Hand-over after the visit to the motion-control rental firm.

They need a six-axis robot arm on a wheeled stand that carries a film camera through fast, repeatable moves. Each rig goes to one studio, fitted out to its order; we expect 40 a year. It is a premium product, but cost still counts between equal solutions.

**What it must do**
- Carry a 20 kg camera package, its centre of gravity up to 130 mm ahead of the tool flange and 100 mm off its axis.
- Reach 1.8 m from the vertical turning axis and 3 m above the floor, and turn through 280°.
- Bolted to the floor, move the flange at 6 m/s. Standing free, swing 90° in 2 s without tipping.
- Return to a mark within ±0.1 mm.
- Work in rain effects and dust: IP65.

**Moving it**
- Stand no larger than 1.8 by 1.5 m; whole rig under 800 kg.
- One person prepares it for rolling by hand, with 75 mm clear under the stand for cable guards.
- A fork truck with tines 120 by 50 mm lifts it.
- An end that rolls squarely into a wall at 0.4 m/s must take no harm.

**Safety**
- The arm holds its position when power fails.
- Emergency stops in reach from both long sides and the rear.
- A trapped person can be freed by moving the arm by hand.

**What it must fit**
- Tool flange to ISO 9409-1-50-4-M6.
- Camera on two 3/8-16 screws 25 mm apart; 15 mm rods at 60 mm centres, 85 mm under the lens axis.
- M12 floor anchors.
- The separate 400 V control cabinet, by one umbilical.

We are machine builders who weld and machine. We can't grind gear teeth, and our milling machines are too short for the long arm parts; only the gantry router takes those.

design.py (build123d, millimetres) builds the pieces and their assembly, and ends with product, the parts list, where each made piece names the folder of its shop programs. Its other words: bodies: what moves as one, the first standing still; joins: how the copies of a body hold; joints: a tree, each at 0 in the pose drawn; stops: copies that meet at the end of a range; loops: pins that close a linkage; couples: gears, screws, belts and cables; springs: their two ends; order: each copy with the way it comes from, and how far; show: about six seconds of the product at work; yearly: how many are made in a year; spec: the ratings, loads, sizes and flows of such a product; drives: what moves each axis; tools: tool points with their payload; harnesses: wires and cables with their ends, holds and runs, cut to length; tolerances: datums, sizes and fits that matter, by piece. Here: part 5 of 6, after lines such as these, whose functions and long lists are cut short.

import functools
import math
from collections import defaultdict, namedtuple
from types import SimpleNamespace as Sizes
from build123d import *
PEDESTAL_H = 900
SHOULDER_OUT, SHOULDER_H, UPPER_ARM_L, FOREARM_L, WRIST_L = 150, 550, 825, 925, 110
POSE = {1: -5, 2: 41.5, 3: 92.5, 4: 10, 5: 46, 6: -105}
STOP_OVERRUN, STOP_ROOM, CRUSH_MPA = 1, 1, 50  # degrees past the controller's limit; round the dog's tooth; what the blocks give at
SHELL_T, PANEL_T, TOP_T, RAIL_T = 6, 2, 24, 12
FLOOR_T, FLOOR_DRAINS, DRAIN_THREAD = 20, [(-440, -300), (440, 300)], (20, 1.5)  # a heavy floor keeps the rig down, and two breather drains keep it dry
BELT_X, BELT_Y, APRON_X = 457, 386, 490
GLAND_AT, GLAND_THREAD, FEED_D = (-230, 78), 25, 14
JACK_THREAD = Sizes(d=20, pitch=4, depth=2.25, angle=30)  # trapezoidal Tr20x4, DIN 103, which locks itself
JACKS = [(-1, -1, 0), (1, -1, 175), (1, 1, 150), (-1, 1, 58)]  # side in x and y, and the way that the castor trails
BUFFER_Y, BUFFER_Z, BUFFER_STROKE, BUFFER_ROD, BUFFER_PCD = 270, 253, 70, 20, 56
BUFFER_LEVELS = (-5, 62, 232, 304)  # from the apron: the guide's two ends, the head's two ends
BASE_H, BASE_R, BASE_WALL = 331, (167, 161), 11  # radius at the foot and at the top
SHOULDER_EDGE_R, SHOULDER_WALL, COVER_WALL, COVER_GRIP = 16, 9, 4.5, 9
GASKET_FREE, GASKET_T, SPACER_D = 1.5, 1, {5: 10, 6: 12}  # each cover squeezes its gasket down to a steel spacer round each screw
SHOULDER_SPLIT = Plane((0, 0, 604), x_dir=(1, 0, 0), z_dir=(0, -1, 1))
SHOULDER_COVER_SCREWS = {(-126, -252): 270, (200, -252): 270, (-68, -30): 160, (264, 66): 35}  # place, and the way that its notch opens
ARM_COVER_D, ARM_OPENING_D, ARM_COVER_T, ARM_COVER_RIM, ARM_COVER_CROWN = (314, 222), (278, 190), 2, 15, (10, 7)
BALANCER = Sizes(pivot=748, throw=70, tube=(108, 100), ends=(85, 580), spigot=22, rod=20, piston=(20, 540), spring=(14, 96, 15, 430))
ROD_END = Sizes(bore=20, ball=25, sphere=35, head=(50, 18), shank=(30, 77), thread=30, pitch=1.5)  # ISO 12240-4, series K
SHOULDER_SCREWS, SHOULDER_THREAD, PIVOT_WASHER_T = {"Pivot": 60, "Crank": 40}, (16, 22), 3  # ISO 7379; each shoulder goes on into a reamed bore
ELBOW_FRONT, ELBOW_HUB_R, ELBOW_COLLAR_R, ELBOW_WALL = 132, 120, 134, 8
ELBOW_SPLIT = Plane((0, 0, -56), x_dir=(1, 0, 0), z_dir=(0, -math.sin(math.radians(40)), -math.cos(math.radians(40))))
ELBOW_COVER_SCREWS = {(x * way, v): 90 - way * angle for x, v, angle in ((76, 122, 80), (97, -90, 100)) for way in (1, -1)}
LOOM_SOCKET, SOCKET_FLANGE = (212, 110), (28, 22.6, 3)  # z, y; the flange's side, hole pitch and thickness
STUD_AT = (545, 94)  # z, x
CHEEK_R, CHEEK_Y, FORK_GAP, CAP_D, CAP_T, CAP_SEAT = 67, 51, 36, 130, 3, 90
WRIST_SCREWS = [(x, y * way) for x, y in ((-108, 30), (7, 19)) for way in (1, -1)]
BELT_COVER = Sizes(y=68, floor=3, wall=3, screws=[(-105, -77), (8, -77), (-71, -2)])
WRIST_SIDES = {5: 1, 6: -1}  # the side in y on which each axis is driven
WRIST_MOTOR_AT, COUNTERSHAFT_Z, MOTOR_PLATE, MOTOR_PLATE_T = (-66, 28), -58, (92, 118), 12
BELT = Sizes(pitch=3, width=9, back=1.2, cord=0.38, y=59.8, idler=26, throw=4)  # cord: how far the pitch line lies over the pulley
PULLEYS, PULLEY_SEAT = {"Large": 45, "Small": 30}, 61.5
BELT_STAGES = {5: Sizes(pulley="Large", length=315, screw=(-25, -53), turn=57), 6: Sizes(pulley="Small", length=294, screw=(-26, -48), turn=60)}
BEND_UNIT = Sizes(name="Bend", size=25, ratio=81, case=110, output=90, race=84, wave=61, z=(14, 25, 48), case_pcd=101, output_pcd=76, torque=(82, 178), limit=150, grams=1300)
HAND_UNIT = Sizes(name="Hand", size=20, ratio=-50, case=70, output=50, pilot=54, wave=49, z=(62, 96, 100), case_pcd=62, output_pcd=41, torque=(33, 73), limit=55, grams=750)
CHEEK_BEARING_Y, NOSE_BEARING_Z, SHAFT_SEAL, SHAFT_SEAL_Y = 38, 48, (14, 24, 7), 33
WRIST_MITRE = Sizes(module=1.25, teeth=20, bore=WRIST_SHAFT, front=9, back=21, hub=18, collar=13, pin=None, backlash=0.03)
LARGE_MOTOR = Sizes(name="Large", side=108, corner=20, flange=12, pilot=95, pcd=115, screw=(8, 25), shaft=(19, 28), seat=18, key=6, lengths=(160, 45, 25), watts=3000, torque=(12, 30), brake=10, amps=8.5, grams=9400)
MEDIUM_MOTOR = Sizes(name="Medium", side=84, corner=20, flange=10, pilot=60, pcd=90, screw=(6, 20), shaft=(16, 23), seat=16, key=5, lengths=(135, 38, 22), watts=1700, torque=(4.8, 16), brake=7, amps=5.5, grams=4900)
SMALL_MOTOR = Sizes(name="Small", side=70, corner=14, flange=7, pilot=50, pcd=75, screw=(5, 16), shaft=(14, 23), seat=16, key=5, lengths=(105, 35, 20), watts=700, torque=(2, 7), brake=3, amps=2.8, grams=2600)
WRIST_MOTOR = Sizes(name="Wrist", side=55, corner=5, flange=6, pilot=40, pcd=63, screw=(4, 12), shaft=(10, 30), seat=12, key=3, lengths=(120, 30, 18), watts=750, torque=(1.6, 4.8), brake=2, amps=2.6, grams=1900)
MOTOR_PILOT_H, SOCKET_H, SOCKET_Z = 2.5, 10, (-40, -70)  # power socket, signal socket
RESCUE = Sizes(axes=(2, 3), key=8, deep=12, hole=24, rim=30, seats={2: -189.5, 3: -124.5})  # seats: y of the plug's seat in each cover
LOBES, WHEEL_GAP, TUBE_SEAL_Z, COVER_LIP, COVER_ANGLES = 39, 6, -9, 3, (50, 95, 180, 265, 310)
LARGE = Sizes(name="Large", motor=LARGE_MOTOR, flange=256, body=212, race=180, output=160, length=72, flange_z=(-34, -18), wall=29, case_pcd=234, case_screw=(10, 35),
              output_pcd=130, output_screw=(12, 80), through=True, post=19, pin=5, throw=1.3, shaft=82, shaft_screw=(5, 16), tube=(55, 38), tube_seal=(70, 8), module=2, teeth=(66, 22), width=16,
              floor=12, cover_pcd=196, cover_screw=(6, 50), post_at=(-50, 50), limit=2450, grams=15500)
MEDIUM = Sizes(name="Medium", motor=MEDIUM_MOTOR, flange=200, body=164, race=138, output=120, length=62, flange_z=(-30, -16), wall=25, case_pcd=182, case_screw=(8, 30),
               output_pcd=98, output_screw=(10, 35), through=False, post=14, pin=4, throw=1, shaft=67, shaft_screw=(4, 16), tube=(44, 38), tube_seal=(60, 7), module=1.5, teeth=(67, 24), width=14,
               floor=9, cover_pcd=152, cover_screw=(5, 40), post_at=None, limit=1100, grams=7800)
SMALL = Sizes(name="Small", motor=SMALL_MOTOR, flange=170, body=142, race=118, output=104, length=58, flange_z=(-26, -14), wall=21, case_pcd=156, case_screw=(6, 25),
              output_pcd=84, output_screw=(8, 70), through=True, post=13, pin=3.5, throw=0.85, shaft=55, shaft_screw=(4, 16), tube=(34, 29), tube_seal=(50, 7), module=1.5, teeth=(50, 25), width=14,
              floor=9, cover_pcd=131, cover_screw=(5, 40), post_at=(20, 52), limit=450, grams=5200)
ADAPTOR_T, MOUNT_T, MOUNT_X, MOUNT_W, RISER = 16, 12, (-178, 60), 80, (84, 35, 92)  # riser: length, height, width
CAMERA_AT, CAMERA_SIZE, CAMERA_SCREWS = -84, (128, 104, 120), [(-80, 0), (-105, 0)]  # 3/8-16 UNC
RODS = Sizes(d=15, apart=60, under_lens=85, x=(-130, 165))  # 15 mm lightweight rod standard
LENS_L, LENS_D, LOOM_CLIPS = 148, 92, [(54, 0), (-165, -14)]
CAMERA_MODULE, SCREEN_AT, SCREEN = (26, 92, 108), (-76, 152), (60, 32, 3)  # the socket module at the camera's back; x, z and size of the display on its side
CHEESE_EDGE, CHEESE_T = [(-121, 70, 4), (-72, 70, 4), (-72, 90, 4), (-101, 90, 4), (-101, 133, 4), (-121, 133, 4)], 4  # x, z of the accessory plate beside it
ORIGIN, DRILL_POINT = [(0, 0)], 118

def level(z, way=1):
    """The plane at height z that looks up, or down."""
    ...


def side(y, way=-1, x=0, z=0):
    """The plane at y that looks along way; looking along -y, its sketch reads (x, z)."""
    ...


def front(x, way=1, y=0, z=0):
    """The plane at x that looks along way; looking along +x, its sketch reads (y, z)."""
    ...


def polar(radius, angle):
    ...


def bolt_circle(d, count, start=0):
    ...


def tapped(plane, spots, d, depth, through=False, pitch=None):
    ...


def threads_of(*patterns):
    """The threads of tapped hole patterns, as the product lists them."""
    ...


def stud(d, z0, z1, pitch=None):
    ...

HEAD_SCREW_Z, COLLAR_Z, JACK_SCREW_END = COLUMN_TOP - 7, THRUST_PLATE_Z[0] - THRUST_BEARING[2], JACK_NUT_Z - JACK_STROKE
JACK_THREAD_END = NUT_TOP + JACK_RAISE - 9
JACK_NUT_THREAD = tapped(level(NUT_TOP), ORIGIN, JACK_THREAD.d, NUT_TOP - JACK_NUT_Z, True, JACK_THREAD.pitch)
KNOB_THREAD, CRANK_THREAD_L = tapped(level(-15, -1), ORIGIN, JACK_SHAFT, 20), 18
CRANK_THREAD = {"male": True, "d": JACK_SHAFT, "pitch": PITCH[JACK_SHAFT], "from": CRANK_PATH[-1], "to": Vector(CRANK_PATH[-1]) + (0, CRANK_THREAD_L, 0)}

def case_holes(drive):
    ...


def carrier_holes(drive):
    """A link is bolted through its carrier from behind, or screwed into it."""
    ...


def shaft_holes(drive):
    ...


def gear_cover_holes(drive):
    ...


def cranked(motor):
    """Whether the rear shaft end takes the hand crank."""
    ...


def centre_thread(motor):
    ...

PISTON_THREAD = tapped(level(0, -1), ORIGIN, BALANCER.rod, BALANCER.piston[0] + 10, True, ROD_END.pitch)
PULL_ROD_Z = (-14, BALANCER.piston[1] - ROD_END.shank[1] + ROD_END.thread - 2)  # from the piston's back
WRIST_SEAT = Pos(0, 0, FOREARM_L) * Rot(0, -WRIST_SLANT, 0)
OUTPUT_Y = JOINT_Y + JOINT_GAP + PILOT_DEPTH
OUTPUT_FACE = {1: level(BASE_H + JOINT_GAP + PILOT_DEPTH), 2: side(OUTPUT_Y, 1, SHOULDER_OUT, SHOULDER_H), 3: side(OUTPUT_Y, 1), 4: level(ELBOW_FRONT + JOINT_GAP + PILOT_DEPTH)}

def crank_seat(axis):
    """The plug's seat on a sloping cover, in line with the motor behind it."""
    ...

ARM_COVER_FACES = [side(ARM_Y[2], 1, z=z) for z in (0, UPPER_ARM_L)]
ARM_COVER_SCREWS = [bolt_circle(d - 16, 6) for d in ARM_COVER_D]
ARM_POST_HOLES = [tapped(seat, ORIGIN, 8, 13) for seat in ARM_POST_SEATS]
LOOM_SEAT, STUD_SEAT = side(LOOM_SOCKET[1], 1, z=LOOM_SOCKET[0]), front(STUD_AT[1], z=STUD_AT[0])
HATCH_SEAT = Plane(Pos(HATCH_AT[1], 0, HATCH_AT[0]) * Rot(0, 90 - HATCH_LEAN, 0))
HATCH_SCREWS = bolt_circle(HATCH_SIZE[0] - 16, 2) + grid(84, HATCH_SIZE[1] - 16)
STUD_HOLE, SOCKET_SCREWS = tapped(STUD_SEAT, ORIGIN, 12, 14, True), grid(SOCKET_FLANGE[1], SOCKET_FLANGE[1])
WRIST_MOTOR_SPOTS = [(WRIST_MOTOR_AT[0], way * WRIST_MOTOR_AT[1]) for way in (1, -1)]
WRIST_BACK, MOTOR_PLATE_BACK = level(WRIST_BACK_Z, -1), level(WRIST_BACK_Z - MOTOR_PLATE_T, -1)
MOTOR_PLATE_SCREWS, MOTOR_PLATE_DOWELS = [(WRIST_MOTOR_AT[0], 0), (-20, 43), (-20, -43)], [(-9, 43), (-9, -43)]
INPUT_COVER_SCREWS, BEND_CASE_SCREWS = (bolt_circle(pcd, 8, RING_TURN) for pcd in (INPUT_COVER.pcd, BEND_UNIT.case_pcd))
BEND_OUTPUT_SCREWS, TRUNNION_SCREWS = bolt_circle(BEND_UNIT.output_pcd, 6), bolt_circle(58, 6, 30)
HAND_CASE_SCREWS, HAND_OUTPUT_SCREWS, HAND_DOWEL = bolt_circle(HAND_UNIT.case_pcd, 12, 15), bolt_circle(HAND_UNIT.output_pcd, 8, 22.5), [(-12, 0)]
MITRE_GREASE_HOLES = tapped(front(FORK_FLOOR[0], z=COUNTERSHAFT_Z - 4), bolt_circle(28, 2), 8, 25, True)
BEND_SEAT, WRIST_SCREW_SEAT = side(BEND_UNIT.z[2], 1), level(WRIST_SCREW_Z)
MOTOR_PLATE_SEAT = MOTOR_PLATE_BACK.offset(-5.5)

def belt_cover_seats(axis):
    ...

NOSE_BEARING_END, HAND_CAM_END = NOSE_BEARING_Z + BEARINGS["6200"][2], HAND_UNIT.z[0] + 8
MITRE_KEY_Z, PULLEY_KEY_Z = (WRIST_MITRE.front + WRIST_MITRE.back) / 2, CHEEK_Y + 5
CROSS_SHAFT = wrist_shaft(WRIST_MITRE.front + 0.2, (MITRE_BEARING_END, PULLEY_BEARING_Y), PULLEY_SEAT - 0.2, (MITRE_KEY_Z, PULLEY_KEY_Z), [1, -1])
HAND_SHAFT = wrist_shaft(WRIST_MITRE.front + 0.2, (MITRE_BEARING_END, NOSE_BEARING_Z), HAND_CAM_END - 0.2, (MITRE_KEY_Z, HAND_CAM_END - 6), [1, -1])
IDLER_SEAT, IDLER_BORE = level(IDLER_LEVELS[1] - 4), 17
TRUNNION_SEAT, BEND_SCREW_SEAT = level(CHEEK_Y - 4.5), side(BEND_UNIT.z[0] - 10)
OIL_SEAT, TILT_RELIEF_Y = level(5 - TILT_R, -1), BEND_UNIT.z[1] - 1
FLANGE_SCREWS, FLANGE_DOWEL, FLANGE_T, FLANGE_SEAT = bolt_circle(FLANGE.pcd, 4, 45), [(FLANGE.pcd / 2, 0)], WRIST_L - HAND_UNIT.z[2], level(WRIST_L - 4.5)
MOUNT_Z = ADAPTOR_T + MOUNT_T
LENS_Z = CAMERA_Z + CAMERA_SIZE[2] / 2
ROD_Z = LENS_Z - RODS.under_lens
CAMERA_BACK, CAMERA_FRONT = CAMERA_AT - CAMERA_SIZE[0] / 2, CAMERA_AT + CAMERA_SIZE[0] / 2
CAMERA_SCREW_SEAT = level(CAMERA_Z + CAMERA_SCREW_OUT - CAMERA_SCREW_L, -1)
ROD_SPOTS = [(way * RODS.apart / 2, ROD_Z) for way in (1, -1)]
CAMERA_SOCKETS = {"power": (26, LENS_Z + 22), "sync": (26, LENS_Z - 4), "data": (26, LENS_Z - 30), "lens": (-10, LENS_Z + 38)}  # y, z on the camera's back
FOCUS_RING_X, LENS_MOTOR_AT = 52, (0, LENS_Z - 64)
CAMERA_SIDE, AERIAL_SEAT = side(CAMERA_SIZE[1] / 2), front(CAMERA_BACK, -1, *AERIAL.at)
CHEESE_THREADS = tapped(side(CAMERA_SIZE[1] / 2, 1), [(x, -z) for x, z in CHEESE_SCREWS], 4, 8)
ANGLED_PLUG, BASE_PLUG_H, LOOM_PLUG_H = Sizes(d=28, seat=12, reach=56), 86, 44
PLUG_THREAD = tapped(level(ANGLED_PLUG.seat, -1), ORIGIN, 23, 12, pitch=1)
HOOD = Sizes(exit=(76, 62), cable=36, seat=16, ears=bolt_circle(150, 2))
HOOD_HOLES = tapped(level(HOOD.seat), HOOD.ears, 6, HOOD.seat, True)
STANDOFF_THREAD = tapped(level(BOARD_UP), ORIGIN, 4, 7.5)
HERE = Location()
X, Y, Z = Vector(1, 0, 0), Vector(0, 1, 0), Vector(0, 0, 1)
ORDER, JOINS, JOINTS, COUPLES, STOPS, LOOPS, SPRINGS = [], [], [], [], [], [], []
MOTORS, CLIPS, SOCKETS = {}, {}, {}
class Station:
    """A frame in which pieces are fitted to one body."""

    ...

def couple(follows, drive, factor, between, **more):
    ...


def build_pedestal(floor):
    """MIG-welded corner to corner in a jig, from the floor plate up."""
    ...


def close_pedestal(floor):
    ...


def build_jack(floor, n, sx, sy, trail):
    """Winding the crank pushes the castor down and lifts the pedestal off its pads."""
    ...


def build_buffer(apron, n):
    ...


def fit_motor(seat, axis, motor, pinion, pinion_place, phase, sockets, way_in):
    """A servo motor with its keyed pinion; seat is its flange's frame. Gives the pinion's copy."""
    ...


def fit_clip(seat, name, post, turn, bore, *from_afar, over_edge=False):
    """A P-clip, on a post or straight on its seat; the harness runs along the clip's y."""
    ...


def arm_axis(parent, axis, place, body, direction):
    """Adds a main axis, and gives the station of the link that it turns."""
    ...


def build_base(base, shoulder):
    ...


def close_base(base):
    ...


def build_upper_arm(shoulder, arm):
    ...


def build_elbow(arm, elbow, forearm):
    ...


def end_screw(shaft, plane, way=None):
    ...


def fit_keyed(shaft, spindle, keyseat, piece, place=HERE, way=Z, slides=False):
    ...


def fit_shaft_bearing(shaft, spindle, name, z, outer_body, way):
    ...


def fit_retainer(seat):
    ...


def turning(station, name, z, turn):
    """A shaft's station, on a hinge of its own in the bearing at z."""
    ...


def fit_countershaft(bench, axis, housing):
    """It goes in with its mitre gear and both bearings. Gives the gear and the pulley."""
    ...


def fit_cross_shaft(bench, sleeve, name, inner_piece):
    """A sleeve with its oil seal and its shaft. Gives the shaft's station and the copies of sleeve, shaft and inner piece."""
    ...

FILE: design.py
def build_wrist_drive(site):
    """Housing, countershafts and motors go onto the forearm as one. Gives the countershafts' pulleys."""
    bench = site.on_bench("wrist drive")
    housing = bench.fit("Wrist housing")
    stages = {axis: fit_countershaft(bench, axis, housing) for axis in WRIST_SIDES}
    bench.screw("Grease plug", MITRE_GREASE_HOLES.plane, MITRE_GREASE_HOLES.spots)
    JOINS.extend([pin, housing, "press"] for pin in bench.screw("Pin 4x10", WRIST_BACK.offset(-6), MOTOR_PLATE_DOWELS))
    bench.fit("Wrist motor plate", way=-Z)  # plate, motors, sleeves and belt covers are bedded in flange sealant
    bench.screw("Screw M5x16", MOTOR_PLATE_SEAT, MOTOR_PLATE_SCREWS)
    bench.fit("Wrist O-ring", way=-Z, travel=20)
    for axis, spot in zip(WRIST_SIDES, WRIST_MOTOR_SPOTS):
        flange_z = MOTOR_PLATE_BACK.origin.Z
        pinion = fit_motor(bench.at(Pos(*spot, flange_z)), axis, WRIST_MOTOR, "Wrist mitre gear", level(COUNTERSHAFT_Z - flange_z, -1), 0, -90, [(0, 0, -60)])
        couple(f"motor {axis}", f"countershaft {axis}", -1, [pinion, stages[axis][0]])
    site.put(["@wrist drive"], travel=220)
    site.screw("Screw M6x30", WRIST_SCREW_SEAT, WRIST_SCREWS)
    return {axis: pulley for axis, (_, pulley) in stages.items()}


def build_hand(hand, flange):
    """The tilting body with the reducer of axis 6. Gives its mitre gear."""
    bench = hand.on_bench("hand")
    block = bench.fit("Tilting body")
    shaft = turning(bench.on_bench("hand shaft"), "input 6", NOSE_BEARING_Z + 4, 0)
    spindle = shaft.fit("Hand shaft")
    fit_shaft_bearing(shaft, spindle, "6900", WRIST_MITRE.back, bench.body, -Z)
    JOINS.append([fit_shaft_bearing(shaft, spindle, "6200", NOSE_BEARING_Z, bench.body, Z), block, "press"])
    shaft.fit("Key 3x3x8", Pos(HAND_SHAFT.keyseats[0][2], 0, MITRE_KEY_Z), X, press=[spindle])
    bench.put(["@hand shaft"], travel=70)
    fit_retainer(bench.at(level(NOSE_BEARING_END)))
    shaft, output = shaft.beside(bench), flange.beside(bench).at(Pos(0, 0, -WRIST_L))
    from_the_side = [(0, 0, -14), (0, 60, 0)]
    gear = shaft.fit("Wrist mitre gear", way=from_the_side, press=[spindle])
    end_screw(shaft, level(WRIST_MITRE.front, -1), from_the_side)  # its key reaches in through the oil hole
    shaft.fit("Key 3x3x8", Pos(HAND_SHAFT.keyseats[1][2], 0, HAND_SHAFT.keyseats[1][3]), [X * 4, Z * 20], press=[spindle])
    generator = shaft.fit("Hand wave generator", travel=20)
    end_screw(shaft, level(HAND_CAM_END))
    case, cup = bench.copy("Hand reducer case"), output.copy("Hand reducer output")
    bench.put([case, cup])
    bench.screw("Screw M3x40", level(HAND_UNIT.z[1]), HAND_CASE_SCREWS)
    output.fit("Pin 4x10", Pos(*HAND_DOWEL[0], HAND_UNIT.z[2] - 6), press=[cup])
    output.fit("Tool flange")
    output.screw("Screw M4x12", FLANGE_SEAT, HAND_OUTPUT_SCREWS)
    bench.screw("Grease plug", OIL_SEAT)
    hand.put(["@hand"], travel=140)
    couple("input 6", "axis 6", HAND_UNIT.ratio, [generator, cup], unit=True)
    return gear


def build_wrist(forearm, hand, flange):
    site, housing = forearm.at(WRIST_SEAT), "Wrist housing-1"
    drivers = build_wrist_drive(site)
    driven = build_hand(hand, flange)
    left, right, shafts = site.at(side(0, 1)), hand.at(side(0)), {}

    bench = left.on_bench("bend reducer")
    shaft, _, spindle, generator = fit_cross_shaft(bench, "Input cover", "input 5", "Bend wave generator")
    shafts[5] = shaft, spindle
    case, output = bench.copy("Bend reducer case"), hand.at(side(0, 1)).copy("Bend reducer output")
    bench.put([case, output], -Z)
    bench.screw("Screw M4x10", level(CHEEK_Y), BEND_CASE_SCREWS)
    left.put(["@bend reducer"])
    left.screw("Screw M4x10", level(CHEEK_Y), INPUT_COVER_SCREWS)
    hand.screw("Screw M5x20", BEND_SCREW_SEAT, BEND_OUTPUT_SCREWS, 90)
    couple("input 5", "axis 5", BEND_UNIT.ratio, [generator, output], unit=True)

    outer, inner = right.at(body=site.body).bearing("61814", Pos(0, 0, CHEEK_BEARING_Y), hand.body)
    shaft, trunnion, spindle, gear = fit_cross_shaft(right.on_bench("trunnion"), "Hollow trunnion", "cross shaft", "Wrist mitre gear")
    shafts[6] = shaft, spindle
    JOINS.extend([[outer, housing, "press"], [inner, trunnion, "press"]])
    right.put(["@trunnion"])
    right.screw("Screw M4x20", TRUNNION_SEAT, TRUNNION_SCREWS)
    couple("cross shaft", "input 6", -1, [gear, driven])

    for (axis, way), name in zip(WRIST_SIDES.items(), ("Left", "Right")):
        stage, (shaft, spindle) = BELT_STAGES[axis], shafts[axis]
        pulley = fit_keyed(shaft.beside(site), spindle, CROSS_SHAFT.keyseats[1], f"{stage.pulley} pulley", slides=True)
        end_screw(shaft.beside(site), level(PULLEY_SEAT))
        loop = site.copy(f"Belt of axis {axis}")
        site.steps.append({"put": [loop], "in_place": "wound"})
        COUPLES.append({"follows": f"countershaft {axis}", "drive": shaft.body, "between": [drivers[axis], pulley], "belt": loop})
        post = site.at(side(0, way, *stage.screw).location * Rot(0, 0, -way * stage.turn))
        roller = turning(post.at(Pos(BELT.throw, 0)), f"idler {axis}", BELT.y, 0)
        post.put([post.copy("Idler eccentric"), roller.copy("Idler roller")], travel=30)
        post.screw("Screw M4x20", IDLER_SEAT)
        cover, seats = site.fit(f"{name} belt cover", way=Y * way), belt_cover_seats(axis)
        site.screw("Screw M4x20", seats.plane, seats.spots)
        site.at(side(way * BELT_COVER.y, way)).fit("Wrist cap", press=[cover])


def close_arm(shoulder, arm, elbow, forearm):
    socket, hatch = forearm.at(LOOM_SEAT), forearm.at(HATCH_SEAT)
    SOCKETS["loom socket"] = socket, socket.fit("Loom socket")  # its wires are drawn out through the hole and soldered first
    socket.screw("Screw M3x10", level(SOCKET_FLANGE[2]), SOCKET_SCREWS)
    hatch.fit("Hatch gasket")
    hatch.screw("Spacer M5", level(0), HATCH_SCREWS)
    hatch.fit("Forearm hatch", level(GASKET_T))
    hatch.screw("Button screw M5x12", level(GASKET_T + ARM_COVER_T), HATCH_SCREWS)
    for axis, link, name, plane, spots in ((2, shoulder, "Shoulder", SHOULDER_SPLIT, SHOULDER_COVER_SCREWS), (3, elbow, "Elbow", ELBOW_SPLIT, ELBOW_COVER_SCREWS)):
        link.fit(f"{name} gasket", plane, plane.z_dir, 250)
        link.screw("Spacer M6", plane, spots)
        cover = link.fit(f"{name} cover", way=plane.z_dir, travel=250)
        link.screw("Screw M6x20", plane.offset(COVER_GRIP), spots)
        link.at(crank_seat(axis)).fit("Crank plug", travel=30, press=[cover])
    for name, face, spots in zip(("Lower", "Upper"), ARM_COVER_FACES, ARM_COVER_SCREWS):
        opening = arm.at(face)
        opening.fit(f"{name} round gasket")
        opening.screw("Spacer M5", level(0), spots)
        opening.fit(f"{name} round cover", level(GASKET_T, -1))
        opening.screw("Button screw M5x12", level(GASKET_T + ARM_COVER_T), spots)

def build_camera(flange, forearm):
    flange.fit("Pin 6x28", Pos(*FLANGE_DOWEL[0], -6), press=["Tool flange-1"])
    flange.fit("Flange adaptor")
    flange.fit("Camera plate")
    flange.screw("Screw M6x35", level(MOUNT_Z), FLANGE_SCREWS)
    for name, spot, turn, bore in zip(("loom", "camera"), LOOM_CLIPS, (0, 90), (16, 8)):
        fit_clip(flange.at(Pos(*spot, ADAPTOR_T) * Rot(180, 0, 0)), name, None, turn, bore, over_edge=name == "loom")
    bench = flange.on_bench("rods")
    bench.fit("Rod block")
    rods = [bench.fit("Support rod", front(RODS.x[0], 1, *spot), X, 210) for spot in ROD_SPOTS]
    for way in (1, -1):
        bench.screw("Set screw M6x8", side(way * ((RODS.apart + RODS.d) / 2 + 8), way, CAMERA_AT, ROD_Z))
    bench.fit("Lens motor", way=X, travel=200, clamp=rods[1:])
    flange.put(["@rods"])
    mount = flange.at(front(CAMERA_FRONT + 20, z=LENS_Z))
    camera, lens, glass = flange.copy("Camera"), mount.copy("Lens"), mount.copy("Lens glass", Pos(0, 0, LENS_L - 36))
    JOINS.append([glass, lens, "glue"])
    display = flange.copy("Camera display", CAMERA_SIDE.offset(1 - SCREEN[2]))
    JOINS.append([display, camera, "glue"])  # the camera comes with it bonded in
    flange.put([camera, lens, glass, display], travel=100)
    flange.screw("Camera screw", CAMERA_SCREW_SEAT, CAMERA_SCREWS, 55)
    flange.fit("Cheese plate", CAMERA_SIDE.offset(-CHEESE_T), Y, 30)
    flange.screw("Button screw M4x10", CHEESE_THREADS.plane.offset(CHEESE_T), CHEESE_THREADS.spots)
    flange.screw("Camera aerial", AERIAL_SEAT)
    plug = forearm.at(LOOM_SEAT.location * Rot(0, 0, -45))
    SOCKETS["loom plug"] = plug, plug.fit("Loom plug")


BEARING_AT = {1: BASE_H - 15, 2: OUTPUT_Y - 21, 3: OUTPUT_Y - 21, 4: ELBOW_FRONT - 15, 5: BEND_UNIT.z[1] + 10, 6: HAND_UNIT.z[1] - 5 - WRIST_L}
THIRD_TURN = 135  # puts motor 3 behind axis 3, clear of motor 4
THIRD_SEAT = OUTPUT_FACE[3].location * Rot(0, 0, THIRD_TURN)
OUTPUT_TURN = {**POSE, 3: -POSE[3] - THIRD_TURN}
SPRING_FITTED = BALANCER.ends[1] - BALANCER.spigot + BALANCER.piston[1] - BALANCER.piston[0] - math.dist((BALANCER.pivot, 0), polar(BALANCER.throw, POSE[2]))

FLOOR = Station(HERE, "pedestal", ORDER)
BASE = FLOOR.at(level(PEDESTAL_H))
SHOULDER = arm_axis(BASE, 1, HERE, "shoulder", Z)
ARM = arm_axis(SHOULDER, 2, Pos(SHOULDER_OUT, 0, SHOULDER_H), "upper arm", Y)
ELBOW = arm_axis(ARM, 3, Pos(0, 0, UPPER_ARM_L), "elbow", Y)
FOREARM = arm_axis(ELBOW, 4, HERE, "forearm", Z)
HAND = arm_axis(FOREARM, 5, Pos(0, 0, FOREARM_L), "hand", Y)
TOOL = arm_axis(HAND, 6, Pos(0, 0, WRIST_L), "flange", Z)

build_pedestal(FLOOR)
for number, jack in enumerate(JACKS, 1):
    build_jack(FLOOR, number, *jack)
    build_buffer(FLOOR.at(front(jack[0] * (APRON_X + SHELL_T), jack[0], jack[1] * BUFFER_Y, BUFFER_Z)), number)
build_base(BASE, SHOULDER)
build_upper_arm(SHOULDER, ARM)
build_elbow(ARM, ELBOW, FOREARM)
build_wrist(FOREARM, HAND, TOOL)
close_arm(SHOULDER, ARM, ELBOW, FOREARM)
close_base(BASE)
close_pedestal(FLOOR)
build_camera(TOOL, FOREARM)


# ======== Wiring ========
# The amplifiers, the safety relay, the supplies and their fuses stand in the controller's cabinet, at the far end of the umbilical.
# Rails: six three-phase amplifier outputs of 400 V (8.5, 8.5, 5.5, 2.8, 2.6 and 2.6 A); LIFT, 24 V 2.3 A, which the safety relay switches;
#        +24V, 0.75 A behind F1, for the hand release, kept up by a 1.2 Ah battery; CAM, 24 V 4 A, for camera and focus motor; PE to the top plate, to the upper arm and to each motor, which earths its link.
# Motor n:           amplifier n - umbilical - inlet - Pedestal harness - power pair, with high-current contacts - Arm harness - its 4-pin socket
# Resolver n:        feedback input n - umbilical - inlet - J7 or J8 - board - Jn - Arm harness, three screened pairs - its 14-pin socket
# Brake n:           LIFT - J8 - a self-resetting fuse - diode n - Jn - the same socket; or, but for axes 2 and 3, F1 - J9 - release button - selector - J9. A 33 V clamp lets it close fast
# Thermal switches:  in series on the board, from HOT0 to HOT6, to the controller's temperature input
# Screens:           each drain wire has a pin of its own; the board earths them through its standoffs, and the camera's go through to the inlet
# Stop buttons:      three in series, in two channels, to the safety relay. Stop category 1: the amplifiers brake, LIFT drops, and only then is their power cut
# Camera:            inlet - Camera feed - base socket - Arm harness - forearm socket - Camera loom: supply, sync, trigger, and Ethernet for control and video
# Mastering:         axis 1 is set by a square from the foot's datum face to the shoulder's joint face, the others by a level on each link; the nearest resolver zero
#                    is then exact, and the amplifiers count turns on a battery.
# In the arm, torsion-grade single wires and thin pairs lie loose in their braid, all insulated for 600 V. Each clip is closed with its joint at mid-travel.

BRAKE_AMPS = {1: 0.55, 2: 0.55, 3: 0.4, 4: 0.3, 5: 0.25, 6: 0.25}
COLOURS = {"U": "black", "V": "brown", "W": "grey", "PE": "green-yellow", "REF": "white", "SIN": "yellow", "COS": "blue", "HOT": "violet", "GND": "black", "CAM_0V": "black",
           "SYNC": "white", "TRIGGER": "yellow", "TX": "orange", "RX": "blue", "SCREEN": "clear"}
RETURN_COLOURS = {"REF": "brown", "SIN": "green", "COS": "pink", "SYNC": "brown", "TRIGGER": "green", "TX": "grey", "RX": "pink", "SCREEN": "clear"}
CAMERA_SUPPLY, CAMERA_AMPS, CAMERA_PAIRS, SIGNAL_AMPS = ["CAM", "CAM_0V"], 4, ["SYNC", "TRIGGER", "TX", "RX"], 0.05


def power_nets(axis):
    return [f"U{axis}", f"V{axis}", f"W{axis}", "PE"]


def in_pairs(pairs):
    """The pins of a two-row plug, with each pair across the rows."""
    return [pair[row] for row in (0, 1) for pair in pairs]


def windings(axis):
    return [f"{winding}{axis}" for winding in ("REF", "SIN", "COS")]


def pair_nets(name):
    return [f"{name}P", f"{name}N", "SCREEN"]


def resolver_pairs(*axes):
    return [pair_nets(name) for axis in axes for name in windings(axis)]


def signal_pins(axis):
    """The pins of a motor's signal socket, and of its plug on the board."""
    return [*[net for pair in resolver_pairs(axis) for net in pair], f"HOT{axis - 1}", f"HOT{axis}", f"BRAKE{axis}", "GND", "SCREEN"]


BOARD_PINS = {**{f"J{axis}": signal_pins(axis) for axis in POSE}, "J7": in_pairs([*resolver_pairs(1, 2, 3), ("HOT0", "HOT6"), ("SCREEN", "SCREEN")]),
              "J8": in_pairs([*resolver_pairs(4, 5, 6), ("GND", "LIFT"), ("GND", "+24V"), ("SCREEN", "SCREEN")]), "J9": ["HAND", *[f"BRAKE{axis}" for axis in POSE], "GND"]}
# No two plugs on the board are alike, so no two leads can change places; pins beyond those listed stay empty.
BOARD_PLUGS = {"J1": "Micro-Fit 2x7", "J2": "Micro-Fit 2x8", "J3": "Micro-Fit 2x9", "J4": "JST PHD 2x7", "J5": "Micro-Fit 2x10", "J6": "JST PHD 2x8",
               "J7": "Micro-Fit 2x11", "J8": "Micro-Fit 2x12", "J9": "Micro-Fit 2x4"}


def colour_of(net):
    return next((colour for prefix, colour in (RETURN_COLOURS if net.endswith("N") else COLOURS).items() if net.startswith(prefix)), "red")


def wire(net, start, end, size, amps):
    return [net, start, end, f"{size} PTFE {colour_of(net)}", amps]


def screened_pairs(names, start, end, before=(0, 0)):
    """Twisted pairs, each under its own screen. They take three pins each, after so many at the two ends."""
    return [{"kind": "1x2x0.08 screened PTFE robot cable, 600 V", "d": 2.7, "from": start, "to": end,
             "cores": [[net, *[str(skip + 3 * k + pin) for skip in before], colour_of(net), SIGNAL_AMPS] for pin, net in enumerate(pair_nets(name), 1)]} for k, name in enumerate(names)]


def power_wires(start, end_of):
    """end_of(axis, pin) names the far end. Each motor draws its standstill current."""
    return [wire(net, f"{start}.{4 * axis - 4 + pin}", end_of(axis, pin), f"AWG{16 if axis < 3 else 18 if axis == 3 else 20} 600 V flex", 0 if net == "PE" else MOTORS[axis].kind.amps)
            for axis in POSE for pin, net in enumerate(power_nets(axis), 1)]


def end_at(station, copy, by, at, out, row=X, **more):
    return {"on": copy, "by": by, "at": station.point(*at), "out": station.way(out), "row": station.way(row), **more}


def board_ends(*references):
    return {reference: {"board": "Interface board-1", "ref": reference} for reference in references}


def motor_ends(axis):
    motor = MOTORS[axis]
    return {f"{name}{axis}": end_at(motor.station, motor.stator, by, (0, motor.kind.side / 2 + SOCKET_H, z), Y, keyed="numbered sleeve")
            for name, by, z in zip("ps", ("Mini-Fit 2x2", "Micro-Fit 2x7"), SOCKET_Z)}


def clips(*names):
    return {name: {"by": CLIPS[name][1], "at": CLIPS[name][0].point(0, 0, 0), "along": CLIPS[name][0].way(Y)} for name in names}


def breakout(station, at, along):
    return {"at": station.point(*at), "along": station.way(*along)}


def points(station, *spots):
    return [station.point(*spot) for spot in spots]


def braided(*runs):
    return [{"via": via, "cover": "braid"} for via in runs]


def plug_end(name, socket, height):
    station, plug = SOCKETS[name]
    return end_at(station, SOCKETS[socket][1], "M23 19", (ANGLED_PLUG.reach, 0, height), X, Y, drawn=plug)


def socket_back(name):
    """The solder cups of an M23 socket: the supply inside, the pairs and their screens round it."""
    station, socket = SOCKETS[name]
    cups = bolt_circle(6, 2) + bolt_circle(13, 12)
    return end_at(station, socket, "solder", (0, 0, -16), -Z, pins={str(pin): station.point(*cup, -16) for pin, cup in enumerate(cups, 1)})


def pedestal_harness():
    wires = power_wires("in", lambda axis, pin: f"power.{4 * axis - 4 + pin}") + [wire("PE", "in.25", "earth.1", "AWG14", 0)]
    cables, supplies = [], ("GND", "LIFT", "+24V")
    for reference, before in (("J7", 29), ("J8", 53)):
        pins = list(enumerate(BOARD_PINS[reference][:-1], 1))
        cables.append({"kind": "10x2x0.14 screened cable", "d": 9, "from": "in", "to": reference,
                       "cores": [[net, str(before + pin), str(pin), colour_of(net), SIGNAL_AMPS] for pin, net in pins if net not in supplies]})
        wires += [wire(net, f"in.{before + pin}", f"{reference}.{pin}", "AWG22", 2.3) for pin, net in pins if net in supplies]
    for channel, first in (("A", 1), ("B", 3)):
        chain = [f"in.{25 + first}", *[f"{button}.{pin}" for button in ("far", "near", "rear") for pin in (first, first + 1)], f"in.{26 + first}"]
        wires += [wire(f"STOP_{channel}{k}", *chain[2 * k:2 * k + 2], "AWG20", 0.1) for k in range(4)]
    inlet, housing = SOCKETS["inlet"]
    return {"name": "Pedestal", "after": "Screw M4x8-4", "wires": wires, "cables": cables,
            "ends": {"in": end_at(inlet, "Far skirt-1", "heavy-duty", (-25, 0, -14), -Z, drawn=housing, amps=16), **board_ends("J7", "J8"),
                     "power": {"by": "Mini-Fit 2x12", "at": POWER_PAIR, "out": -Z, "row": X, "amps": 11, "mates": "Arm.power"}, "earth": end_at(*SOCKETS["earth"], "ring M6", (0, 0, 0), -Y, Z),
                     **{name: end_at(*SOCKETS[f"{name} stop"], "ferrule", (0, 0, -48), -Z, pitch=4.5) for name in ("far", "near", "rear")}},
            "holds": clips("inlet", "riser", "pair", "stops"),
            "runs": braided(["in", 325, (-85, 240, 290), (-90, 175, 310), "inlet", 310, "riser"],
                            ["inlet", 460, (-70, 160, 520), (70, 160, 580), "pair", 41, "power"], ["riser", 245, (-128, 160, 830), "earth"],
                            ["riser", 505, (-60, 150, 810), (32, 116, 865), (30, 116, 930), (-30, 85, 985), "J7"],
                            ["riser", 490, (-60, 135, 800), (45, 92, 860), (52, 92, 930), (20, 76, 985), "J8"],
                            ["riser", 235, (-100, 175, 765), (-55, 195, 750), (-10, 225, 785), "far"], ["riser", 495, (-124, 130, 780), (-124, -130, 780), "stops"],
                            ["stops", 265, (-95, -185, 660), (-50, -205, 700), (-10, -225, 775), "near"], ["stops", 530, (-160, -150, 520), (-280, -30, 480), "rear"])}


def arm_harness():
    wires, cables = power_wires("power", lambda axis, pin: "bond.1" if (axis, pin) == (3, 4) else f"p{axis}.{pin}"), []
    wires.append(wire("PE", "bond.1", "p3.4", "AWG18 600 V flex", 0))
    for axis in POSE:
        cables += screened_pairs(windings(axis), f"J{axis}", f"s{axis}")
        wires += [wire(net, f"J{axis}.{pin}", f"s{axis}.{pin}", "AWG26 600 V flex", SIGNAL_AMPS if "HOT" in net else BRAKE_AMPS[axis]) for pin, net in list(enumerate(signal_pins(axis), 1))[9:13]]
    wires += [wire(net, f"user.{pin}", f"loom.{pin}", "AWG16 600 V flex", CAMERA_AMPS) for pin, net in enumerate(CAMERA_SUPPLY, 1)]
    cables += screened_pairs(CAMERA_PAIRS, "user", "loom", (2, 2))
    wrist, sides = FOREARM.at(WRIST_SEAT), {axis: y for axis, (_, y) in zip((5, 6), WRIST_MOTOR_SPOTS)}
    return {"name": "Arm", "after": LAST_ARM_CLIP, "wires": wires, "cables": cables,
            "ends": {"power": {"by": "Mini-Fit 2x12", "at": POWER_PAIR, "out": Z, "row": X, "amps": 11, "mates": "Pedestal.power"}, **board_ends(*[f"J{axis}" for axis in POSE]),
                     "bond": end_at(*SOCKETS["arm earth"], "ring M6", (0, 0, 0), (-1, 1, 0), Z),
                     **{name: end for axis in POSE for name, end in motor_ends(axis).items()},
                     "user": socket_back("Camera line socket"), "loom": socket_back("loom socket")},
            "holds": {**clips("base", "shoulder", "arm low", "arm high", "elbow"), "stud": {"tie": "Harness stud-1", **breakout(FOREARM, (0, 0, STUD_AT[0]), (0, 0, 1))},
                      "foot": breakout(BASE, (-88, 68, 80), (1, -3, -2))},
            "runs": [*[[f"J{axis}", length, "foot"] for axis, length in zip(POSE, (75, 90, 120, 90, 105, 135))], ["user", 160, BASE.point(-60, 10, 85), "foot"], *braided(
                ["power", 460, *points(BASE, (56, 110, -10), (45, 118, 70), (-20, 125, 105), (-68, 105, 110)), "base"], ["foot", 100, BASE.point(-78, 96, 102), "base"],
                ["base", 205, *points(BASE, (0, 48, 120), (45, 100, 175)), "p1"], ["base", 195, *points(BASE, (0, 48, 112), (45, 100, 148)), "s1"],
                ["base", 530, *points(BASE, (-4, 14, 145), (0, 0, 215), (0, 0, 310)), *points(SHOULDER, (0, 0, 410), (30, -35, 458)), "shoulder"],
                ["shoulder", 195, *points(SHOULDER, (155, -35, 490), (200, 15, 445)), "p2"], ["shoulder", 180, *points(SHOULDER, (155, -50, 485), (200, -20, 448)), "s2"],
                ["shoulder", 515, *points(ARM, (0, 10, 0), (0, 140, 0), (0, 255, 0), (45, 306, -15)), "arm low"],
                ["arm low", 305, *points(ARM, (75, 305, -60), (30, 275, -110), (25, 226, -118)), "bond"],
                ["arm low", 815, *points(ARM, (134, 300, 90), (116, 300, 450), (102, 308, 700)), "arm high"],
                ["arm high", 345, *points(ELBOW, (0, 250, 0), (0, 140, 0)), "elbow"],
                ["elbow", 205, *points(ELBOW, (10, 15, -25), (25, 50, -70), (25, 52, -112)), "p3"], ["elbow", 200, *points(ELBOW, (8, 5, -25), (14, -18, -75), (12, -10, -112)), "s3"],
                ["elbow", 190, *points(ELBOW, (5, -30, 8), (25, -78, 8)), "p4"], ["elbow", 190, *points(ELBOW, (8, -30, -8), (25, -78, -20)), "s4"],
                ["elbow", 595, *points(FOREARM, (0, 0, 55), (0, 0, 170), (0, 0, 400)), "stud"], ["stud", 460, *points(FOREARM, (0, 22, 585), (0, 45, 550), (0, 45, 400), (0, 55, 240)), "loom"],
                *[["stud", 310, FOREARM.point(30, 1.6 * y, 630), wrist.point(-10, 1.6 * y, -225), f"p{axis}"] for axis, y in sides.items()],
                *[["stud", 265, FOREARM.point(30, 0.5 * y, 630), wrist.point(-14, 0.5 * y, -215), f"s{axis}"] for axis, y in sides.items()])]}


def release_harness():
    wires = [wire("HAND", "J9.1", "button.1", "AWG22", 0.55), wire("PRESSED", "button.2", "selector.7", "AWG22", 0.55)]
    wires += [wire(f"BRAKE{axis}", f"J9.{axis + 1}", f"selector.{axis}", "AWG22", BRAKE_AMPS[axis]) for axis in POSE if axis not in RESCUE.axes]  # those are cranked
    return {"name": "Brake release", "after": "Plate gasket-1", "wires": wires,
            "ends": {**board_ends("J9"), **{name: end_at(*SOCKETS[piece], "solder", (0, 0, -24), -Z, pitch=2) for name, piece in (("button", "Release button"), ("selector", "Brake selector"))}},
            "holds": {"fork": breakout(BASE, (-55, -45, 120), (0, 1, 3))},
            "runs": [["J9", 110, "fork"], ["fork", 135, "button"], ["fork", 110, "selector"]]}


def camera_feed():
    cores = [(net, " 1.5 mm2", CAMERA_AMPS) for net in CAMERA_SUPPLY] + [(net, "", SIGNAL_AMPS) for name in CAMERA_PAIRS for net in pair_nets(name)]
    return {"kind": "4x2x0.34 + 2x1.5 hybrid cable, each pair screened", "d": FEED_D, "from": "in", "to": "plug",
            "cores": [[net, str(pin), str(pin), colour_of(net) + size, amps] for pin, (net, size, amps) in enumerate(cores, 1)]}


def outside_harnesses():
    gland, hood = SOCKETS["gland"], SOCKETS["hood"]
    camera = lambda name, by: end_at(TOOL, "Camera-1", by, (CAMERA_BACK - 5, *CAMERA_SOCKETS[name]), -X, Y)
    return [
        {"name": "Camera feed", "after": "@access panel", "cables": [camera_feed()],
         "ends": {"in": end_at(*SOCKETS["inlet"], "ferrule", (38, 0, -14), -Z, pins={str(k + 1): SOCKETS["inlet"][0].point(30 + 4 * (k % 5), 4 * (k // 5 - 1), -14) for k in range(14)}),
                  "plug": plug_end("base plug", "Camera line socket", BASE_PLUG_H)},
         "holds": {"gland": {"by": gland[1], **breakout(gland[0], (0, 0, 10), (0, 0, 1))}},
         "runs": [["in", 490, (-160, 280, 315), (-215, 245, 400), (-330, 235, 405), "gland"],
                  ["gland", 1625, (-590, 170, 440), (-610, 40, 400), (-605, -120, 410), (-570, -320, 465), (-470, -395, 545), (-298, -362, 664), (-204, -340, 774), (-185, -315, 891), (-207, -230, 975), "plug"]]},
        {"name": "Umbilical", "cables": [{"kind": "hybrid robot cable", "d": HOOD.cable, "from": "hood", "to": "cabinet", "amps": 8.5}],
         "ends": {"hood": end_at(hood[0], SOCKETS["inlet"][1], "heavy-duty", (0, 0, HOOD.exit[0]), Z, drawn=hood[1], amps=16), "cabinet": {"by": "open", "at": (-2131, -1060, 19), "out": (1, 1.5, 0)}},
         "runs": [["hood", 3125, (-280, 530, 140), (-390, 720, 60), (-700, 830, 19), (-1057, 430, 19), (-1493, -207, 19), (-1862, -660, 19), "cabinet"]]},
        {"name": "Camera loom", "holds": clips("loom", "camera"),
         "wires": [wire(net, f"plug.{pin}", f"power.{pin}", "AWG20 flex", CAMERA_AMPS) for pin, net in enumerate(CAMERA_SUPPLY, 1)],
         "cables": screened_pairs(CAMERA_PAIRS[:2], "plug", "sync", (2, 0)) + screened_pairs(CAMERA_PAIRS[2:], "plug", "data", (8, 0)),
         "ends": {"plug": plug_end("loom plug", "loom socket", LOOM_PLUG_H), "power": camera("power", "push-pull 2"), "sync": camera("sync", "push-pull 6"), "data": camera("data", "push-pull 8")},
         "runs": [{"via": ["plug", 1115, (838, 96, 1685), (826, 36, 1460), (880, -32, 1324), (994, -107, 1277), (1135, -151, 1281), "loom"], "cover": "conduit 12"},
                  {"via": ["loom", 315, *points(TOOL, (48, -50, 20), (-10, -56, 14), (-80, -32, 10)), "camera"], "cover": "sleeve"},
                  *[{"via": ["camera", length, TOOL.point(-232, 10, z), name], "cover": "sleeve"} for name, z, length in (("power", 90, 215), ("sync", 76, 190), ("data", 58, 165))]]},
        {"name": "Focus lead", "cables": [{"kind": "lens motor cable", "d": 4, "from": "camera", "to": "motor", "amps": 0.6}],
         "ends": {"camera": camera("lens", "push-pull 7"), "motor": end_at(TOOL, "Lens motor-1", "push-pull 7", (FOCUS_RING_X - 50, LENS_MOTOR_AT[0] - 14, LENS_MOTOR_AT[1]), -Y)},
         "runs": [["camera", 520, *points(TOOL, (-255, -8, 180), (-295, -15, 145), (-255, -40, 105), (-150, -62, 85), (-40, -72, 66)), "motor"]]}]


POWER_PAIR, LAST_ARM_CLIP = CLIPS["pair"][0].point(0, 0, 0) + (0, -6, 50), CLIPS["arm high"][1]
HARNESSES = [pedestal_harness(), arm_harness(), release_harness(), *outside_harnesses()]


# ======== Parts list ========

S235, C45, CRMO, BRONZE, AL6061, AL7075, NBR, FKM = "mild steel S235", "steel C45", "alloy steel 42CrMo4", "phosphor bronze", "aluminium 6061-T6", "aluminium 7075-T6", "rubber NBR", "rubber FKM"
A356 = "aluminium A356"
FOAM = "foam"  # closed-cell EPDM with a sticky back
CHARCOAL, ARM_BLACK, BLACK, ANODISED, ZINC = "#2e3034 paint", "#25272b paint", "black paint", "#1c1d20 black anodised", "zinc steel"
CAMERA_KIT = "high-speed cinema camera with its prime lens, 24 V 70 W"
CASTOR = "swivel castor 160 x 46 with brake pedal, polyurethane on cast iron, 500 kg"
IDLER = "eccentric belt idler 26 x 10 on sealed ball bearings, throw 4"
ROD_END_NAME = "rod end ISO 12240-4 K with PTFE liner, bore 20, female M20x1.5"


def made(material, finish, **more):
    return {"material": material, "finish": finish, **more}


def bought(name, finish=None, grams=None, **more):
    return {key: value for key, value in {"bought": name, "finish": finish, "grams": grams, **more}.items() if value}


def reducer(drive, finish, share, **more):
    return bought(f"hollow cycloidal reducer {LOBES}:1, size {drive.flange}, with output bearings, seals, O-rings and grease duct, {drive.limit} Nm peak", finish, round(share * drive.grams), **more)


def shoulder_screw(length, grams):
    d, thread = SHOULDER_THREAD
    return bought(f"shoulder screw ISO 7379 {ROD_END.bore} x {length}, M{d}", "blackened steel", grams, threads=stud(d, -length, -length - thread))


def crush_block(grams):
    return bought(f"energy absorber of pre-crushed aluminium honeycomb, {CRUSH_MPA} MPa, cut to shape", "aluminium", grams)


def strain_wave(unit, share, **more):
    rated, peak = unit.torque
    return bought(f"strain wave reducer {abs(unit.ratio)}:1, size {unit.size}, oil-lubricated, with crossed roller bearing, oil seal and O-rings, {rated} Nm, {peak} Nm peak", "steel", round(share * unit.grams), **more)


def servo(motor, finish, share, **more):
    rear = f", hexagon socket {RESCUE.key} in the rear shaft end" if cranked(motor) else ""
    return bought(f"brushless servo motor, frame {motor.side}, 400 V {motor.watts} W, {motor.torque[0]} Nm, with 24 V brake of {motor.brake} Nm, resolver, thermal switch{rear} and FKM shaft seal", finish, round(share * motor.grams), **more)


PIECES = {
    "Floor plate": made(S235, CHARCOAL),
    "Rib": made(S235, CHARCOAL),
    "Top plate": made(S235, CHARCOAL),
    "Near skirt": made(S235, CHARCOAL),
    "Far skirt": made(S235, CHARCOAL),
    "Apron": made(S235, CHARCOAL),
    "Fork tube": made(S235, CHARCOAL),
    "Jack beam": made(S235, CHARCOAL),
    "Side plate": made(S235, CHARCOAL),
    "Rear plate": made(S235, CHARCOAL),
    "Front plate": made(S235, CHARCOAL),
    "Corner plate": made(S235, CHARCOAL),
    "Inner leg plate": made(S235, CHARCOAL),
    "Outer leg plate": made(S235, CHARCOAL),
    "Foot rail": made(S235, CHARCOAL),
    "Leg shoe": made(S235, CHARCOAL),
    "Gusset": made(S235, CHARCOAL),
    "Sill": made(S235, CHARCOAL),
    "Cable hook": made(S235, CHARCOAL),
    "Front handle": made(S235, CHARCOAL),
    "Front cowl": made(S235, CHARCOAL),
    "Cowl cheek": made(S235, CHARCOAL),
    "Access panel": made(S235, CHARCOAL),
    "Panel gasket": made(FOAM, "black rubber"),
    "Panel spacer": bought("steel spacer sleeve 6.4 x 12 x 6.5", ZINC, 4.1),
    "Blanking plate": made(S235, BLACK),
    "Tag plate": made(S235, "#e8820c paint"),
    "Floor pad": made(S235, BLACK),
    "Pad sole": made(NBR, "black rubber"),
    "Breather drain": bought("breather drain M20x1.5 with sintered filter, IP66", "nickel", 70, threads=stud(DRAIN_THREAD[0], 0, -15, DRAIN_THREAD[1])),
    "Strap latch": bought("cam latch for a 25 mm cable strap", BLACK, 120),
    "Stop button": bought("emergency stop button 40 mm, twist release, 2 NC, 24 V 3 A", "#d0242c plastic", 60, material="PA6", threads=stud(22, 0, -18, 1)),
    "Stop collar": bought("emergency stop collar 64 mm", "#e6c619 plastic", 7, material="PA6"),
    "Panel nut M22": bought("panel nut M22x1", "black plastic", 3, material="PA6", threads=threads_of(tapped(level(6), ORIGIN, 22, 6, pitch=1))),
    "Cable gland": bought("cable gland M25x1.5 for 11 to 17 mm", "black plastic", 22, material="PA6", threads=stud(GLAND_THREAD, 0, -10, 1.5)),
    "Panel nut M25": bought("gland lock nut M25x1.5", "black plastic", 3, material="PA6", threads=threads_of(tapped(level(6), ORIGIN, 25, 6, pitch=1.5))),
    "Umbilical inlet": bought("heavy-duty connector 24 B, bulkhead housing with modular inserts, 500 V 16 A", "grey paint", 380, threads=threads_of(HOOD_HOLES)),
    "Umbilical hood": bought("heavy-duty connector 24 B, side-entry hood, screw locking, 500 V 16 A", "grey paint", 520),
    "Jack column": made(S235, ZINC),
    "Thrust plate": made(S235, ZINC),
    "Jack leg": made(S235, ZINC),
    "Jack foot": made(S235, ZINC),
    "Outrigger plate": made(S235, ZINC),
    "Outrigger box": made(S235, CHARCOAL),
    "Outrigger cap": made(S235, CHARCOAL),
    "Jack clamp": made(AL7075, ANODISED),
    "Jack lid": made(S235, ZINC),
    "Jack crank": made(C45, ZINC, threads=[CRANK_THREAD]),
    "Jack head": made(AL6061, "aluminium"),
    "Jack nut": made(BRONZE, "bronze", threads=threads_of(JACK_NUT_THREAD)),
    "Jack screw": made(C45, "steel", threads=stud(JACK_THREAD.d, JACK_SCREW_END, JACK_THREAD_END, JACK_THREAD.pitch)),
    "Jack mitre gear": bought("case-hardened mitre gear, module 1.5, 20 teeth, bore 12 with pin hole", "steel", 35),
    "Thrust bearing shaft washer": bought("thrust ball bearing 51101", "steel", 14),
    "Thrust bearing housing washer": bought("thrust ball bearing 51101", "steel", 8),
    "Stop washer": bought("washer DIN 440 M8", ZINC, 13),
    "Crank knob": bought("ball knob 36 with an M12 insert", "black plastic", 34, material="PA6", threads=threads_of(KNOB_THREAD)),
    "Castor plate": bought(CASTOR, ZINC, 900),
    "Castor fork": bought(CASTOR, ZINC, 1300),
    "Castor wheel": bought(CASTOR, "dark grey paint", 1900),
    "Castor tyre": bought(CASTOR, "#8a5226 plastic", 350),
    "Buffer guide": made(C45, "blackened steel"),
    "Buffer rod": made(C45, ZINC),
    "Buffer spring": made("spring steel", ZINC),
    "Buffer head": bought("polyurethane buffer 48 x 72 with M12 insert", "dark grey plastic", 190, material="TPU", threads=threads_of(tapped(level(BUFFER_LEVELS[2], -1), ORIGIN, 12, 22))),
    "Base": made("cast iron", ARM_BLACK),
    "Shoulder": made(A356, ARM_BLACK),
    "Shoulder cover": made(A356, ARM_BLACK),
    "Elbow": made(A356, ARM_BLACK),
    "Elbow cover": made(A356, ARM_BLACK),
    "Upper arm": made(A356, ARM_BLACK, threads=threads_of(*ARM_POST_HOLES)),
    "Forearm": made(A356, ARM_BLACK, threads=threads_of(STUD_HOLE)),
    "Lower round cover": made("aluminium 5052-H32", ARM_BLACK),
    "Lower round gasket": made(FOAM, "black rubber"),
    "Upper round cover": made("aluminium 5052-H32", ARM_BLACK),
    "Upper round gasket": made(FOAM, "black rubber"),
    "Shoulder gasket": made(FOAM, "black rubber"),
    "Elbow gasket": made(FOAM, "black rubber"),
    "Plate gasket": made(FOAM, "black rubber"),
    "Forearm hatch": made("aluminium 5052-H32", ARM_BLACK),
    "Hatch gasket": made(FOAM, "black rubber"),
    "Connector plate": made(AL6061, "dark grey paint"),
    "Rating plate": bought("self-adhesive aluminium rating plate 66 x 72", "aluminium", 6.4),
    "Serial plate": bought("self-adhesive aluminium rating plate 60 x 36", "aluminium", 2.9),
    "V-ring seal": bought("V-ring seal VL-300, NBR", "black rubber", 32, material=NBR),
    "Port plug": bought("ribbed rubber plug for a 112 mm hole", "black rubber", 140, material=NBR),
    "Crank plug": bought("rubber plug for a 24 mm hole", "black rubber", 4.5, material=NBR),
    "Camera line socket": bought("M23 panel socket, 19 pins, 150 V 8 A", "nickel", 60, threads=stud(20, 0, -16, 1) + stud(23, ANGLED_PLUG.seat, 24, 1)),
    "Loom socket": bought("M23 flanged socket with flat seal, 19 pins, 150 V 8 A", "nickel", 65, threads=stud(23, ANGLED_PLUG.seat, 24, 1)),
    "Air coupling": bought("self-sealing air coupling M12x1 with dust cap", "nickel", 110, threads=stud(12, 0, -6, 1)),
    "Air silencer": bought("breather silencer M12x1", "bronze", 35, threads=stud(12, 0, -6, 1)),
    "Release button": bought("guarded push button 16 mm, 1 NO, 24 V 3 A", "#e8820c plastic", 20, material="PA6", threads=stud(16, 0, -12, 1)),
    "Brake selector": bought("rotary switch 16 mm, 1 pole 6 ways, 24 V 2 A", "black plastic", 25, material="PA6", threads=stud(16, 0, -12, 1)),
    "Base plug": bought("M23 angled plug, long body, 19 pins, 150 V 8 A", "nickel", 190, threads=threads_of(PLUG_THREAD)),
    "Loom plug": bought("M23 angled plug, 19 pins, 150 V 8 A", BLACK, 150, threads=threads_of(PLUG_THREAD)),
    "Interface board": made("FR4", "green plastic"),
    "Grommet": bought("rubber cable bush for a 68 mm hole", "black rubber", 22, material=NBR),
    "Standoff": bought("hexagon spacer M4 x 10, male and female", "brass", 3, threads=stud(4, 0, -7) + threads_of(STANDOFF_THREAD)),
    "Large reducer case": reducer(LARGE, "blackened steel", 0.38, threads=threads_of(case_holes(LARGE))),
    "Large reducer carrier": reducer(LARGE, "steel", 0.34, threads=threads_of(*carrier_holes(LARGE))),
    "Large reducer shaft": reducer(LARGE, "steel", 0.08, threads=threads_of(shaft_holes(LARGE))),
    "Large reducer disc": reducer(LARGE, "steel", 0.08),
    "Large reducer bearing": reducer(LARGE, "steel", 0.02),
    "Large reducer seal": reducer(LARGE, "brown rubber", 0.003, material=FKM),
    "Large reducer tube seal": reducer(LARGE, "brown rubber", 0.0015, material=FKM),
    "Large reducer pilot O-ring": reducer(LARGE, "black rubber", 0.0002, material=NBR),
    "Large reducer face O-ring": reducer(LARGE, "black rubber", 0.00015, material=NBR),
    "Large spur wheel": made(CRMO, "steel"),
    "Large pinion": made(CRMO, "steel"),
    "Large gear cover": made(AL6061, "aluminium", threads=threads_of(*gear_cover_holes(LARGE))),
    "Large cable tube": made(CRMO, "steel"),
    "Medium reducer case": reducer(MEDIUM, "blackened steel", 0.38, threads=threads_of(case_holes(MEDIUM))),
    "Medium reducer carrier": reducer(MEDIUM, "steel", 0.34, threads=threads_of(*carrier_holes(MEDIUM))),
    "Medium reducer shaft": reducer(MEDIUM, "steel", 0.08, threads=threads_of(shaft_holes(MEDIUM))),
    "Medium reducer disc": reducer(MEDIUM, "steel", 0.08),
    "Medium reducer bearing": reducer(MEDIUM, "steel", 0.02),
    "Medium reducer seal": reducer(MEDIUM, "brown rubber", 0.003, material=FKM),
    "Medium reducer tube seal": reducer(MEDIUM, "brown rubber", 0.0015, material=FKM),
    "Medium reducer pilot O-ring": reducer(MEDIUM, "black rubber", 0.0002, material=NBR),
    "Medium reducer face O-ring": reducer(MEDIUM, "black rubber", 0.00015, material=NBR),
    "Medium spur wheel": made(CRMO, "steel"),
    "Medium pinion": made(CRMO, "steel"),
    "Medium gear cover": made(AL6061, "aluminium", threads=threads_of(*gear_cover_holes(MEDIUM))),
    "Medium cable tube": made(C45, "steel"),
    "Small reducer case": reducer(SMALL, "blackened steel", 0.38, threads=threads_of(case_holes(SMALL))),
    "Small reducer carrier": reducer(SMALL, "steel", 0.34),
    "Small reducer shaft": reducer(SMALL, "steel", 0.08, threads=threads_of(shaft_holes(SMALL))),
    "Small reducer disc": reducer(SMALL, "steel", 0.08),
    "Small reducer bearing": reducer(SMALL, "steel", 0.02),
    "Small reducer seal": reducer(SMALL, "brown rubber", 0.003, material=FKM),
    "Small reducer tube seal": reducer(SMALL, "brown rubber", 0.0015, material=FKM),
    "Small reducer pilot O-ring": reducer(SMALL, "black rubber", 0.0002, material=NBR),
    "Small reducer face O-ring": reducer(SMALL, "black rubber", 0.00015, material=NBR),
    "Small spur wheel": made(CRMO, "steel"),
    "Small pinion": made(CRMO, "steel"),
    "Small gear cover": made(AL6061, "aluminium", threads=threads_of(*gear_cover_holes(SMALL))),

    "Small cable tube": made(C45, "steel"),
    "Large motor stator": servo(LARGE_MOTOR, BLACK, 0.58),
    "Large motor rotor": servo(LARGE_MOTOR, "steel", 0.24, threads=threads_of(centre_thread(LARGE_MOTOR))),
    "Large motor brake": servo(LARGE_MOTOR, "blackened steel", 0.12),
    "Large motor resolver": servo(LARGE_MOTOR, "aluminium", 0.04),
    "Large motor bearing": servo(LARGE_MOTOR, "steel", 0.01),
    "Large motor seal": servo(LARGE_MOTOR, "brown rubber", 0.0003, material=FKM),
    "Medium motor stator": servo(MEDIUM_MOTOR, BLACK, 0.58),
    "Medium motor rotor": servo(MEDIUM_MOTOR, "steel", 0.24, threads=threads_of(centre_thread(MEDIUM_MOTOR))),
    "Medium motor brake": servo(MEDIUM_MOTOR, "blackened steel", 0.12),
    "Medium motor resolver": servo(MEDIUM_MOTOR, "aluminium", 0.04),
    "Medium motor bearing": servo(MEDIUM_MOTOR, "steel", 0.01),
    "Medium motor seal": servo(MEDIUM_MOTOR, "brown rubber", 0.0003, material=FKM),
    "Small motor stator": servo(SMALL_MOTOR, BLACK, 0.58),
    "Small motor rotor": servo(SMALL_MOTOR, "steel", 0.24, threads=threads_of(centre_thread(SMALL_MOTOR))),
    "Small motor brake": servo(SMALL_MOTOR, "blackened steel", 0.12),
    "Small motor resolver": servo(SMALL_MOTOR, "aluminium", 0.04),
    "Small motor bearing": servo(SMALL_MOTOR, "steel", 0.01),
    "Small motor seal": servo(SMALL_MOTOR, "brown rubber", 0.0003, material=FKM),
    "Wrist motor stator": servo(WRIST_MOTOR, BLACK, 0.58),
    "Wrist motor rotor": servo(WRIST_MOTOR, "steel", 0.24),
    "Wrist motor brake": servo(WRIST_MOTOR, "blackened steel", 0.12),
    "Wrist motor resolver": servo(WRIST_MOTOR, "aluminium", 0.04),
    "Wrist motor bearing": servo(WRIST_MOTOR, "steel", 0.01),
    "Wrist motor seal": servo(WRIST_MOTOR, "brown rubber", 0.0003, material=FKM),
    "Balancer tube": made(S235, "blackened steel"),
    "Balancer foot": made(C45, "blackened steel"),
    "Balancer gland": made(C45, "blackened steel"),
    "Balancer piston": made(BRONZE, "bronze", threads=threads_of(PISTON_THREAD)),
    "Pull rod": made(C45, "steel", threads=stud(20, PULL_ROD_Z[0], BALANCER.piston[0] + 12, ROD_END.pitch)),
    "Balancer crank": made(C45, "blackened steel"),
    "Balancer spring": made("spring steel", "blackened steel"),
    "Grease plug": bought("screw plug M8 x 8 with hexagon socket and bonded seal", ZINC, 6, threads=stud(8, 0, -8)),
    "Grease nipple": bought("grease nipple DIN 71412 A M6", ZINC, 2.6, threads=stud(6, 0, -5.5)),
    "Crank key": bought("parallel key DIN 6885-3 AB 16x7x40", "steel", 34),
    "Circlip 54": bought("circlip DIN 471 54 x 2", "blackened steel", 12, material="spring steel", flexible=True),
    "Rod bush": bought("wrapped PTFE bush 20 x 23 x 25", "bronze", 18),
